Subject: Folding hand fan for our gift range

Hello,

We sell printed accessories through gift and museum shops, and customers ask every summer for a folding hand fan to keep in a handbag. We expect to sell 20,000 a year over all patterns. It sits in the middle of our price range: it should feel like something to keep, but cost still matters.

Closed, it must lie in the tray of our existing gift box, which is 240 x 55 x 16 mm inside, along with anything that hangs from it. Open, it should span at least 320 mm and stand up to brisk fanning. It should weigh no more than 40 g, so that the wrist doesn't tire. The broad part carries a printed pattern that we change every season, and the print must be protected when the fan is closed.

People open it with one thumb. Pushing at the tip should take no more than 1.5 N, and the fan must then stay at whatever opening the user leaves it, in any position, without drooping under its own weight. That has to last for years, through damp summers and heated rooms in winter, and nobody will adjust or tighten it.

Many customers carry a fan on the wrist. We need somewhere to tie a 3 mm ribbon, able to swing freely and to take a tug of 15 N.

Please propose a design and say how you would make it.

Kind regards

---

**What the box and the wrist allow**

The box gives me a closed fan of 240 x 55 x 16 mm, and the span asks for 320 mm. With slats reaching 194 mm from the pivot, the span is 2 x 194 x sin(half the angle), so 112 degrees would just do. I take 150 degrees: about 375 mm, and a third more area from the same closed size.

The first choice is what fills that sector. Overlapping wooden blades with no cloth would be simple. But even at 112 degrees the arc at the tip is 379 mm, and blades that fit the 16 mm box cover about 14 mm each. That is 27 blades of about 1.5 g at 1 mm thick, 41 g before any outer covers. A pleated cloth leaf on narrow ribs is far lighter and takes a print, so I use that: thin sticks between two thicker guards, all on one pin, with the leaf on the outer half.

The number of sticks follows from the box. With 22 sticks there are 23 pleats of 6.5 degrees, 149.5 degrees in all. Each pleat is two panels of 3.5 degrees, 11.8 mm wide at the tip, and a guard 14.4 mm across covers them with 1.3 mm to spare on each side. With 18 sticks the panels grow to 14.3 mm and the guards to about 17 mm, too wide for the box. With 30 sticks the closed tip grows from 48 to 62 mm, too thick for it.

**Wood, and room for the cloth**

The slats are stained cherry. Moulded ABS would be cheaper at this volume, but the slats hold about 39 cm³: 41 g in ABS, 23 g in cherry.

A stick is 1 mm thick. At 1.3 mm the closed tip would reach 54 mm of the 55. Its bare part widens to 10.5 mm at the shoulder, 87.5 mm from the pin. That is 6.9 degrees seen from the pin against a pleat of 6.5, so neighbours still overlap when open and back each other up; only with the cloth pulled taut, at 7.3 degrees, do they part, by under 1 mm at the shoulder. Beyond the shoulder it becomes a rib, 3.8 mm wide tapering to 2 mm.

The rib is 0.85 mm thick to make room for the cloth. Between two ribs lie two layers of 0.12 mm cotton and a crease 0.24 mm across inside, 0.48 mm in all. Where the leaf begins the gap is 0.51 mm; with ribs of full thickness it would be 0.36 mm. The thickness eases down over the last 8 mm before the shoulder, so there is no notch.

For brisk fanning I allow 60 Pa on 0.0385 m² of cloth, 2.3 N, or 0.1 N a rib. Acting 60 mm beyond the rib's root it gives 6 N mm on a section modulus of 0.46 mm³: 13 MPa, against roughly 85 MPa for cherry along the grain. The grain must therefore run lengthwise.

The cloth makes the stack thicker outward, 27 mm at the pin and 48 mm at the tip, so the slats cannot lie parallel. I plane each head to a slight wedge, 0.25 degrees on a stick and 0.35 on a guard, running out 6 mm above the pin. The heads then bear face to face from the nose to that line instead of on an edge. With 50 N of clamp, a guard needs 50 x 6 / 188 = 1.6 N at its tip before it rocks inward.

**A pivot that holds through the seasons**

The fan holds its opening by friction between the heads. The moving slats and cloth weigh about 0.24 N, centred some 75 mm out, so a face must hold at most 18 N mm. A clamp of 50 N at a friction coefficient of 0.35 and a mean radius of about 4.6 mm holds 80 N mm.

The difficulty is keeping the clamp. I expect 27 mm of wood to move about 0.3 mm over a year. A plain brass rivet stretches only 0.007 mm at 50 N, so the first dry month would leave it loose. A screw could be retightened, but nobody will do that. So a rubber washer goes under each end, squeezed from 2 to 1.6 mm, which gives 0.8 mm of elastic travel for the pair. My estimate is a clamp of 25 to 50 N in a dry season and up to about 90 N in a damp one.

Each rubber sits in a recess in the guard, 5 mm across and 1 mm deep, with room to bulge. A hardened steel washer covers it. Without that, the rivet's 2.2 mm shoulder would press on a sliver of rubber round its 2 mm bore and cut in. Both washers are bought: ISO 7089 M1.6, brass plated, and NBR of 90 Shore A.

The rivet is brass with a 1.6 mm shank in 1.85 mm holes. At one end a domed cap takes its tail, spun flush into a countersink. At the other a 2.2 mm shoulder stops the clamp, and a teardrop loop of brass strip hangs on that shoulder, outside the clamp, so the ribbon swings freely whatever the friction. A 15 N tug at the far end of the shoulder acts 3.5 mm from the wood: 52 N mm on 0.40 mm³, about 130 MPa. A damp season's clamp adds 90 / 2.0 mm² = 45 MPa, 175 in all, where I count on 250.

**Making 440,000 sticks**

The sticks are planed, drilled and routed from veneer, eleven to a sheet. One pass planes the whole face, so the cutter sets every thickness and the veneer's scatter drops out. A laser would char edges that show in the closed fan. The router asks for rounded inside corners, 1.6 mm at the rib's root, which also helps against splitting. The guards come eight to a board, turned over once for the recess and the rounded outer edges. Their outline is symmetric, so one piece serves both sides.

The leaf is printed and stiffened on the roll, cut flat as a ring sector on a steel-rule die, and pleated hot between creased cards. A new season changes only the print. Rivet and cap are cold headed; the loop is pierced, blanked and bent from half-hard strip.

**Putting it together**

The slats are conditioned to 8 to 10% moisture first. Onto the rivet go the loop, washer, rubber, guard, 22 sticks, guard, rubber, washer and cap. The cap is pressed down 0.8 mm from first touch, and the tail is nipped and spun over in stages while the drag is tried. Spinning keeps the end force to about 250 N, which matters on so slender a pin. Then the sticks are spread, the leaf is glued by every second panel to the ribs and guards, and the fan is closed and banded until the glue sets.

**Check against the brief**

- Box, 240 x 55 x 16 mm: met, at 215 mm with the loop, 48 mm and 14.4 mm.
- Span of 320 mm: met, about 375 mm.
- Mass of 40 g: met, about 30 g.
- Brisk fanning: the ribs have ample strength; the glue on them is to be tested.
- Opening push of 1.5 N: about 0.5 N as built and 0.85 N in a damp season by estimate; to be tested.
- Holding any opening for years: to be tested. In a dry season with aged rubber I expect 15 to 30 N of clamp, and 15 N still holds 24 N mm against 18. Slats riveted damp could fall to 10 N and droop, hence the conditioning.
- Ribbon and 15 N tug: met by calculation for a pull square to the rivet, about 175 MPa in the rivet against 250, and 215 MPa in the loop against a yield of roughly 350 for half-hard strip. Missed for a full tug along the rivet: 15 N at 17 mm on two strips of 0.16 mm³ is about 800 MPa, so the loop would bend. Before release the ribbon must get a loose ring on a much shorter loop, with loop and rivet sized for this pull; the ring is one more part to pay for. Still to be worked out are the strip, the shank, and the wider holes and washers that a thicker shank needs. None of this is in the model yet: it still has the long loop without a ring.
- Print protected: met on both faces; not met along the two long sides, where the folds are bare, about 1.3 mm or more inside the guards' edges except at the rounded tips. For the handbag they need a thin sleeve over the closed fan, which must still fit the box with it; the sleeve isn't in the model yet. Met at the outer end: the guards' tips stand about 1 mm past the cloth, so a drop on that end lands on wood. With guards 2 mm shorter the cloth would stand out by about 1 mm and take the drop itself.
- Cost: not costed. Stacking and gluing by hand will weigh most. Parts and hand time must be priced at 20,000 a year before release.

There are three more weak spots. The recess leaves 1.8 mm of wood under the rubber and 2.1 mm at each side, so a guard prised outward alone breaks at about 2.2 N at its tip. That stays open: the guards must be made thicker round the pin, with a longer rivet to match, and this load worked out again. The flush rivet cannot be adjusted afterwards. And the order of gluing lets the fan open one way only.

design.py (build123d, millimetres) builds the pieces and their assembly, and ends with product, the parts list, where each made piece names the folder of its shop programs. Its other words: bodies: what moves as one, the first standing still; joins: how the copies of a body hold; joints: a tree, each at 0 in the pose drawn; holds_by: the pair that keeps a setting, or hand, or load; order: each copy with the way it comes from, and how far; show: about six seconds of the product at work; stands: false if it is held, hung or bolted down; set: formed after fitting; slings: cloth or cord fast to two bodies; yearly: how many are made in a year; spec: the ratings, loads, sizes and flows of such a product.

FILE: design.py
"""Folding hand fan, closed and upright: 22 sticks and two guards on one rivet, with a pleated cotton leaf."""
from math import radians, sin, tan

from build123d import *


# Sticks and guards, measured from the rivet
HEAD, SHOULDER, TIP = 18, 87.5, 194  # the guards' tips stand 1 mm past the leaf
HEAD_W, SHOULDER_W = 9, 10.5  # widths across the faces
NOSE_W, NOSE_L, NOSE_R, CHEEK_R = 5.5, 6.5, 2.5, 20  # outline of the rounded head
HOLE_D, ROOT_R = 1.85, 1.6  # rivet hole, and the inside corners at the shoulder
STICKS, STICK_T = 22, 1
RIB_END, RIB_W, RIB_END_W, RIB_END_R = 180, 3.8, 2, 0.8  # the rib inside its fold
RIB_T, RIB_RAMP = 0.85, 8  # eased down below the shoulder, where the stick is still wide, to leave room for the cloth
GUARD_T, GUARD_EDGE_R = 2.8, 1.5
GUARD_STEP, GUARD_W, GUARD_TIP_R = 0.8, 14.5, 2  # depth of the step at the shoulder, and the tip's face

# The stack narrows to the nose: every head is planed to a wedge, and all bear face to face on both sides of the rivet
SPLAY, GUARD_SPLAY = 0.25, 0.35  # degrees of a stick's wedge, on its left face, and of a guard's, on its inner face
TAPER_END = 6  # the wedges run out this far above the rivet

# Leaf
LEAF_IN, LEAF_OUT = 88, 192.7
CLOTH_T = 0.12  # stiffened cotton lawn
CREASE_R, WRAP_R = 0.12, 0.3  # inside the back folds, and at the corners of the front folds round the ribs
PANEL = 3.5  # degrees of one panel
PLEAT_OPEN, PLEAT_TAUT = 6.5, 7.3  # degrees of one pleat in use, and with its cloth pulled flat

# Rivet: the loop hangs loose on its shoulder, whose end clamps the stack against the cap
SHANK_D = 1.6
RIVET_HEAD, RIVET_SHOULDER = (3.2, 0.9), (2.2, 1.6)  # diameter and height
CAP_DOME, CAP_NECK = (3.6, 1.1), (2.6, 0.4)
CAP_BORE, PEEN_D = 1.7, 2.2  # the tail is nipped to suit each stack, and spun into the cap's countersink with about 250 N

# In each guard a rubber washer takes up the lean and the wood's movement, and a plain washer (ISO 7089 M1.6) spreads the clamp over it
WASHER_D, WASHER_BORE, WASHER_T = 4, 1.7, 0.3
SPRING_BORE, SPRING_FREE, SPRING_H = 2, 2, 1.6  # bore, height as bought, and height as set, when it presses with about 50 N
RECESS_D, RECESS_H = 5, 1  # the rubber's seat in the guard, with room to bulge

# Loop: its legs taper from the eyes to the round end
LOOP_L, STRIP_T, EYE_D = 21, 0.5, 4
LOOP_END_W, EYE_HOLE_D, EYE_GAP = 2.2, 2.5, 0.02
LOOP_NECK, LOOP_NECK_R = 3, 4.25  # the legs part this far below the rivet
BULGE, BULGE_R, LOOP_OUT = 16, 7.25, 2.8  # the widest place, and its middle out from the inner eye
LOOP_END_R, LOOP_END_ANGLE = 2.25, 16
LOOP_PLAY = 0.1  # between the inner eye and the washer


def slope(degrees):
    return tan(radians(degrees))


# Seats: where the middle of a piece crosses the rivet, and how far it leans
PITCH = STICK_T - TAPER_END * slope(SPLAY)
STICK_SEATS = [(n * PITCH, n * SPLAY) for n in (k - (STICKS - 1) / 2 for k in range(STICKS))]
LAST_X, LAST_LEAN = STICK_SEATS[-1]
RIGHT_X, RIGHT_LEAN = LAST_X + (STICK_T + GUARD_T) / 2 - TAPER_END * slope(GUARD_SPLAY), LAST_LEAN + GUARD_SPLAY
LEFT_X, LEFT_LEAN = -RIGHT_X + STICK_T - PITCH, -RIGHT_LEAN - SPLAY
WASHER_SEAT = GUARD_T / 2 - RECESS_H + SPRING_H  # out from the middle of a guard
CAP_X = LEFT_X - WASHER_SEAT - WASHER_T
RIVET_X = RIGHT_X + WASHER_SEAT + WASHER_T
LOOP_X = RIVET_X + EYE_D / 2 * slope(RIGHT_LEAN) + LOOP_PLAY
GRIP = RIVET_X - CAP_X
PIVOT_Z = LOOP_L + LOOP_OUT * slope(RIGHT_LEAN)


def seat(x, lean=0, facing=1):
    """Stands a piece on the rivet, its X up and its Z to the right (facing 1) or left (-1)."""
    return Pos(x, 0, PIVOT_Z) * Rot(0, lean, 0) * Plane((0, 0, 0), (0, 0, 1), (facing, 0, 0)).location


def slat_outline(root, end, end_r):
    """Head and gorge, the same on all slats; from the shoulder it steps in to root and runs on to end."""
    half = [(-HEAD, NOSE_W / 2), (NOSE_L - HEAD, HEAD_W / 2), (SHOULDER, SHOULDER_W / 2), root, end]
    with BuildSketch() as outline:
        Polygon(*[(x, -y) for x, y in half], *half[::-1], align=None)
        for (x, y), radius in zip([*half[:2], root, end], [NOSE_R, CHEEK_R, ROOT_R, end_r]):
            fillet([outline.vertices().sort_by_distance((x, side * y, 0))[0] for side in (1, -1)], radius)
    return outline.sketch


def stick_outline():
    return slat_outline((SHOULDER, RIB_W / 2), (RIB_END, RIB_END_W / 2), RIB_END_R)


def guard_outline():
    return slat_outline((SHOULDER + GUARD_STEP, SHOULDER_W / 2 - GUARD_STEP), (TIP, GUARD_W / 2), GUARD_TIP_R)


def wedge(thickness, angle):
    """The thickness of a head at its nose and where its wedge runs out."""
    return [(-HEAD, thickness - (HEAD + TAPER_END) * slope(angle)), (TAPER_END, thickness)]


# The planed face of each slat: places along it, and the thickness there
STICK_FACE = [*wedge(STICK_T, SPLAY), (SHOULDER - RIB_RAMP, STICK_T), (SHOULDER, RIB_T), (RIB_END, RIB_T)]
GUARD_FACE = [*wedge(GUARD_T, GUARD_SPLAY), (TIP, GUARD_T)]


def make_stick():
    with BuildPart() as stick:
        with BuildSketch(Plane.XZ), Locations((0, -STICK_T / 2)):
            Polygon((-HEAD, 0), (RIB_END, 0), *STICK_FACE[::-1], align=None)
        extrude(amount=SHOULDER_W, both=True)
        extrude(stick_outline(), STICK_T, both=True, mode=Mode.INTERSECT)
        Hole(HOLE_D / 2)
    return stick.part


def make_guard():
    with BuildPart() as guard:
        extrude(guard_outline(), GUARD_T / 2, both=True)
        fillet(guard.edges().group_by(Axis.Z)[-1], GUARD_EDGE_R)
        split(bisect_by=Plane((TAPER_END, 0, -GUARD_T / 2), z_dir=(slope(GUARD_SPLAY), 0, 1)), keep=Keep.TOP)
        with Locations((0, 0, GUARD_T / 2)):
            CounterBoreHole(HOLE_D / 2, RECESS_D / 2, RECESS_H)
    return guard.part


def pleat_line(height):
    """The middle of the cloth at a height above the rivet: along a slat, round its rib, and back to a tight fold."""
    glued = [LEFT_X + height * slope(LEFT_LEAN) + (GUARD_T + CLOTH_T) / 2,
             *[x + height * slope(lean) + STICK_T / 2 - RIB_T - CLOTH_T / 2 for x, lean in STICK_SEATS],
             RIGHT_X + height * slope(RIGHT_LEAN) - (GUARD_T + CLOTH_T) / 2]
    edge, r = height * slope(PANEL / 2), CREASE_R + CLOTH_T / 2
    back = edge - r
    with BuildLine() as line:
        for left, right, corner in zip(glued, glued[1:], [CREASE_R, *[WRAP_R] * STICKS]):  # the first fold holds no rib
            free = right - 2 * r
            FilletPolyline((left, back), (left, -edge), (free, -edge), (free, back), radius=corner + CLOTH_T / 2)
            ThreePointArc((free, back), (right - r, edge), (right, back))
        Line((glued[-1], back), (glued[-1], -back))
    return line.wire()


def make_leaf():
    with BuildPart() as leaf:
        for height in (LEAF_IN, LEAF_OUT):
            with BuildSketch(Plane.XY.offset(height)):
                trace(pleat_line(height), CLOTH_T)
        loft(ruled=True)
    return leaf.part


def button(dome, neck):
    """A domed head on a neck, which bears on z = 0."""
    (dome_d, dome_h), (neck_d, neck_h) = dome, neck
    with BuildPart() as head:
        with BuildSketch(Plane.XZ):
            with BuildLine():
                Polyline((0, neck_h + dome_h), (0, 0), (neck_d / 2, 0), (neck_d / 2, neck_h), (dome_d / 2, neck_h))
                TangentArc((0, neck_h + dome_h), (dome_d / 2, neck_h), tangent=(1, 0))
            make_face()
        revolve(axis=Axis.Z)
    return head.part


def cap_hole(bore):
    """The bore of the cap, with a 90 degree countersink that is PEEN_D across where it leaves the dome."""
    (dome_d, dome_h), (_, neck_h) = CAP_DOME, CAP_NECK
    top, sphere = neck_h + dome_h, (dome_d**2 / 4 + dome_h**2) / (2 * dome_h)
    apex = top - sphere + (sphere**2 - PEEN_D**2 / 4) ** 0.5 - PEEN_D / 2
    with BuildPart() as hole:
        with BuildSketch(Plane.XZ):
            Polygon((0, 0), (bore / 2, 0), (bore / 2, apex + bore / 2), (top - apex, top), (0, top), align=None)
        revolve(axis=Axis.Z)
    return hole.part


def make_cap():
    with BuildPart() as cap:
        add(button(CAP_DOME, CAP_NECK))
        add(cap_hole(CAP_BORE), mode=Mode.SUBTRACT)
    return cap.part


def make_rivet():
    with BuildPart() as rivet:
        with Locations(Location((0, 0, -GRIP), (180, 0, 0))):  # the spun tail is flush with the cap's dome
            add(button(CAP_DOME, CAP_NECK))
            add(cap_hole(SHANK_D), mode=Mode.INTERSECT)
        Cylinder(SHANK_D / 2, GRIP, align=(Align.CENTER, Align.CENTER, Align.MAX))
        add(button(RIVET_HEAD, RIVET_SHOULDER))
    return rivet.part


def make_washer(thickness=WASHER_T, bore=WASHER_BORE):
    with BuildPart() as washer:
        Cylinder(WASHER_D / 2, thickness, align=(Align.CENTER, Align.CENTER, Align.MIN))
        Hole(bore / 2)
    return washer.part


def make_spring_washer():
    """The rubber at its free height: what reaches into the floor of the recess is its squeeze."""
    return make_washer(SPRING_FREE, SPRING_BORE)


def loop_line():
    """The middle of the strip, from the end of the inner eye round the teardrop to the end of the outer one."""
    inner, outer = STRIP_T / 2, 1.5 * STRIP_T + EYE_GAP
    apex = LOOP_L - STRIP_T / 2 - LOOP_END_R + LOOP_END_R / sin(radians(LOOP_END_ANGLE))
    half = (apex - BULGE) * slope(LOOP_END_ANGLE)
    with BuildLine() as line:
        FilletPolyline((EYE_D / 2, inner), (-LOOP_NECK, inner), (-BULGE, LOOP_OUT - half), (-apex, LOOP_OUT),
                       (-BULGE, LOOP_OUT + half), (-LOOP_NECK, outer), (EYE_D / 2, outer),
                       radius=[LOOP_NECK_R, BULGE_R, LOOP_END_R, BULGE_R, LOOP_NECK_R])
    return line.wire()


def make_loop():
    with BuildPart() as loop:
        with BuildSketch(Plane.XZ):
            trace(loop_line(), STRIP_T)
        extrude(amount=EYE_D, both=True)
        with BuildSketch():
            Circle(EYE_D / 2)
            Polygon((0, -EYE_D / 2), (0, EYE_D / 2), (-LOOP_L - 1, LOOP_END_W / 2), (-LOOP_L - 1, -LOOP_END_W / 2), align=None)
        extrude(amount=LOOP_L, both=True, mode=Mode.INTERSECT)
        Hole(EYE_HOLE_D / 2)
    return loop.part


if __name__ == "__main__":
    stick, guard, washer, spring = make_stick(), make_guard(), make_washer(), make_spring_washer()
    assembly = Compound(children=[
        seat(CAP_X, facing=-1) * make_cap(),  # Cap-1
        seat(LEFT_X - WASHER_SEAT, facing=-1) * washer,  # Washer-1
        seat(LEFT_X - WASHER_SEAT) * spring,  # Spring washer-1
        seat(LEFT_X, LEFT_LEAN, facing=-1) * guard,  # Guard-1
        *[seat(x, lean, facing=-1) * stick for x, lean in STICK_SEATS],  # Stick
        seat(RIGHT_X, RIGHT_LEAN) * guard,  # Guard-2
        seat(RIGHT_X + WASHER_SEAT, facing=-1) * spring,  # Spring washer-2
        seat(RIGHT_X + WASHER_SEAT) * washer,  # Washer-2
        seat(LOOP_X, RIGHT_LEAN) * make_loop(),  # Loop-1
        seat(RIVET_X) * make_rivet(),  # Rivet-1
        Pos(0, 0, PIVOT_Z) * make_leaf(),  # Leaf-1
    ])

# From right to left, each slat opens from the one before it by one pleat
SLATS = ["Guard-2", *[f"Stick-{k}" for k in range(STICKS, 0, -1)], "Guard-1"]
BODIES = ["right guard", *[f"stick {k}" for k in range(STICKS, 0, -1)], "left guard"]
PLEATS = [f"pleat {k}" for k in range(STICKS + 1, 0, -1)]
PIVOT = {"type": "hinge", "at": [0, 0, PIVOT_Z], "axis": [-1, 0, 0]}


def spread(angle):
    """Every pleat open by this angle, evenly to both sides of the upright, while the loop goes on hanging."""
    half = angle * len(PLEATS) / 2
    return {"swing": -half, "loop": half, **dict.fromkeys(PLEATS, angle)}


product = {
    "name": "Folding hand fan",
    "yearly": 20000,
    "pieces": {
        "Guard": {"folder": "guard", "material": "cherry", "finish": "#b26448 stained cherry"},
        "Stick": {"folder": "stick", "material": "cherry", "finish": "#b26448 stained cherry"},
        "Leaf": {"folder": "leaf", "material": "fabric", "finish": "#47744c fabric"},
        "Rivet": {"folder": "rivet", "material": "brass C260", "finish": "brass", "set": True},
        "Cap": {"folder": "cap", "material": "brass C260", "finish": "brass"},
        "Washer": {"bought": "plain washer ISO 7089 M1.6, 300 HV steel, brass plated", "material": "steel C45", "finish": "brass"},
        "Spring washer": {"bought": f"flat rubber washer {SPRING_BORE} x {WASHER_D} x {SPRING_FREE}, NBR 90 Shore A",
                          "material": "rubber NBR", "finish": "black rubber"},
        "Loop": {"folder": "loop", "material": "brass C260", "finish": "brass"},
    },
    "bodies": {
        "rivet": ["Rivet-1", "Cap-1"],
        "right guard": ["Guard-2", "Washer-2", "Spring washer-2"],
        **{body: [copy] for body, copy in zip(BODIES[1:-1], SLATS[1:-1])},
        "left guard": ["Guard-1", "Washer-1", "Spring washer-1", "Leaf-1"],
        "loop": ["Loop-1"],
    },
    "joins": [["Rivet-1", "Cap-1", "stake"], ["Leaf-1", "Guard-1", "glue"], ["Leaf-1", "Guard-2", "glue"]],
    "joints": [
        {"name": "swing", **PIVOT, "on": "rivet", "moves": "right guard", "holds_by": ["Rivet-1", "Washer-2"]},
        # All slats turn about the rivet; each one's angle is counted from its neighbour, to which a pleat ties it
        *[{"name": name, **PIVOT, "on": BODIES[k], "moves": BODIES[k + 1], "range": [0, PLEAT_TAUT], "holds_by": SLATS[k:k + 2]}
          for k, name in enumerate(PLEATS)],
        # The loop lies along the guard's face and swings all round, clear of it
        {"name": "loop", "type": "hinge", "on": "right guard", "moves": "loop", "at": [LOOP_X, 0, PIVOT_Z],
         "axis": [-1, 0, slope(RIGHT_LEAN)], "holds_by": "hand"},
    ],
    # Every second panel is glued to a rib, so each pleat pulls the next rib and stops it when taut; together they stop guard against guard
    "slings": [*[["Leaf-1", *pair] for pair in zip(BODIES, BODIES[1:])], ["Leaf-1", "left guard", "right guard"]],
    "order": [
        {"put": ["Rivet-1"]},  # nipped and spun over once the cap is on, until the fan opens with the right drag
        *[{"put": [copy], "from": [-1, 0, 0], "travel": 40}
          for copy in ["Loop-1", "Washer-2", "Spring washer-2", *SLATS, "Spring washer-1", "Washer-1", "Cap-1"]],
        {"put": ["Leaf-1"], "from": [0, -1, 0], "travel": 20},
    ],
    "show": [{"move": spread(share * PLEAT_OPEN), "seconds": seconds} for share, seconds in [(0.4, 2), (1, 1), (0.4, 1), (0, 2)]],
    "stands": False,
    "spec": {
        "size": [48, 14.5, 215],
        "grams": 30,
        "loads": [{"on": "Guard-1", "newtons": 1.5, "way": [0, 1, 0], "at": [LEFT_X + TIP * slope(LEFT_LEAN), 0, PIVOT_Z + TIP]},  # opening
                  {"on": "Loop-1", "newtons": 15, "way": [0, 0, -1]}],  # a tug on the ribbon
    },
}
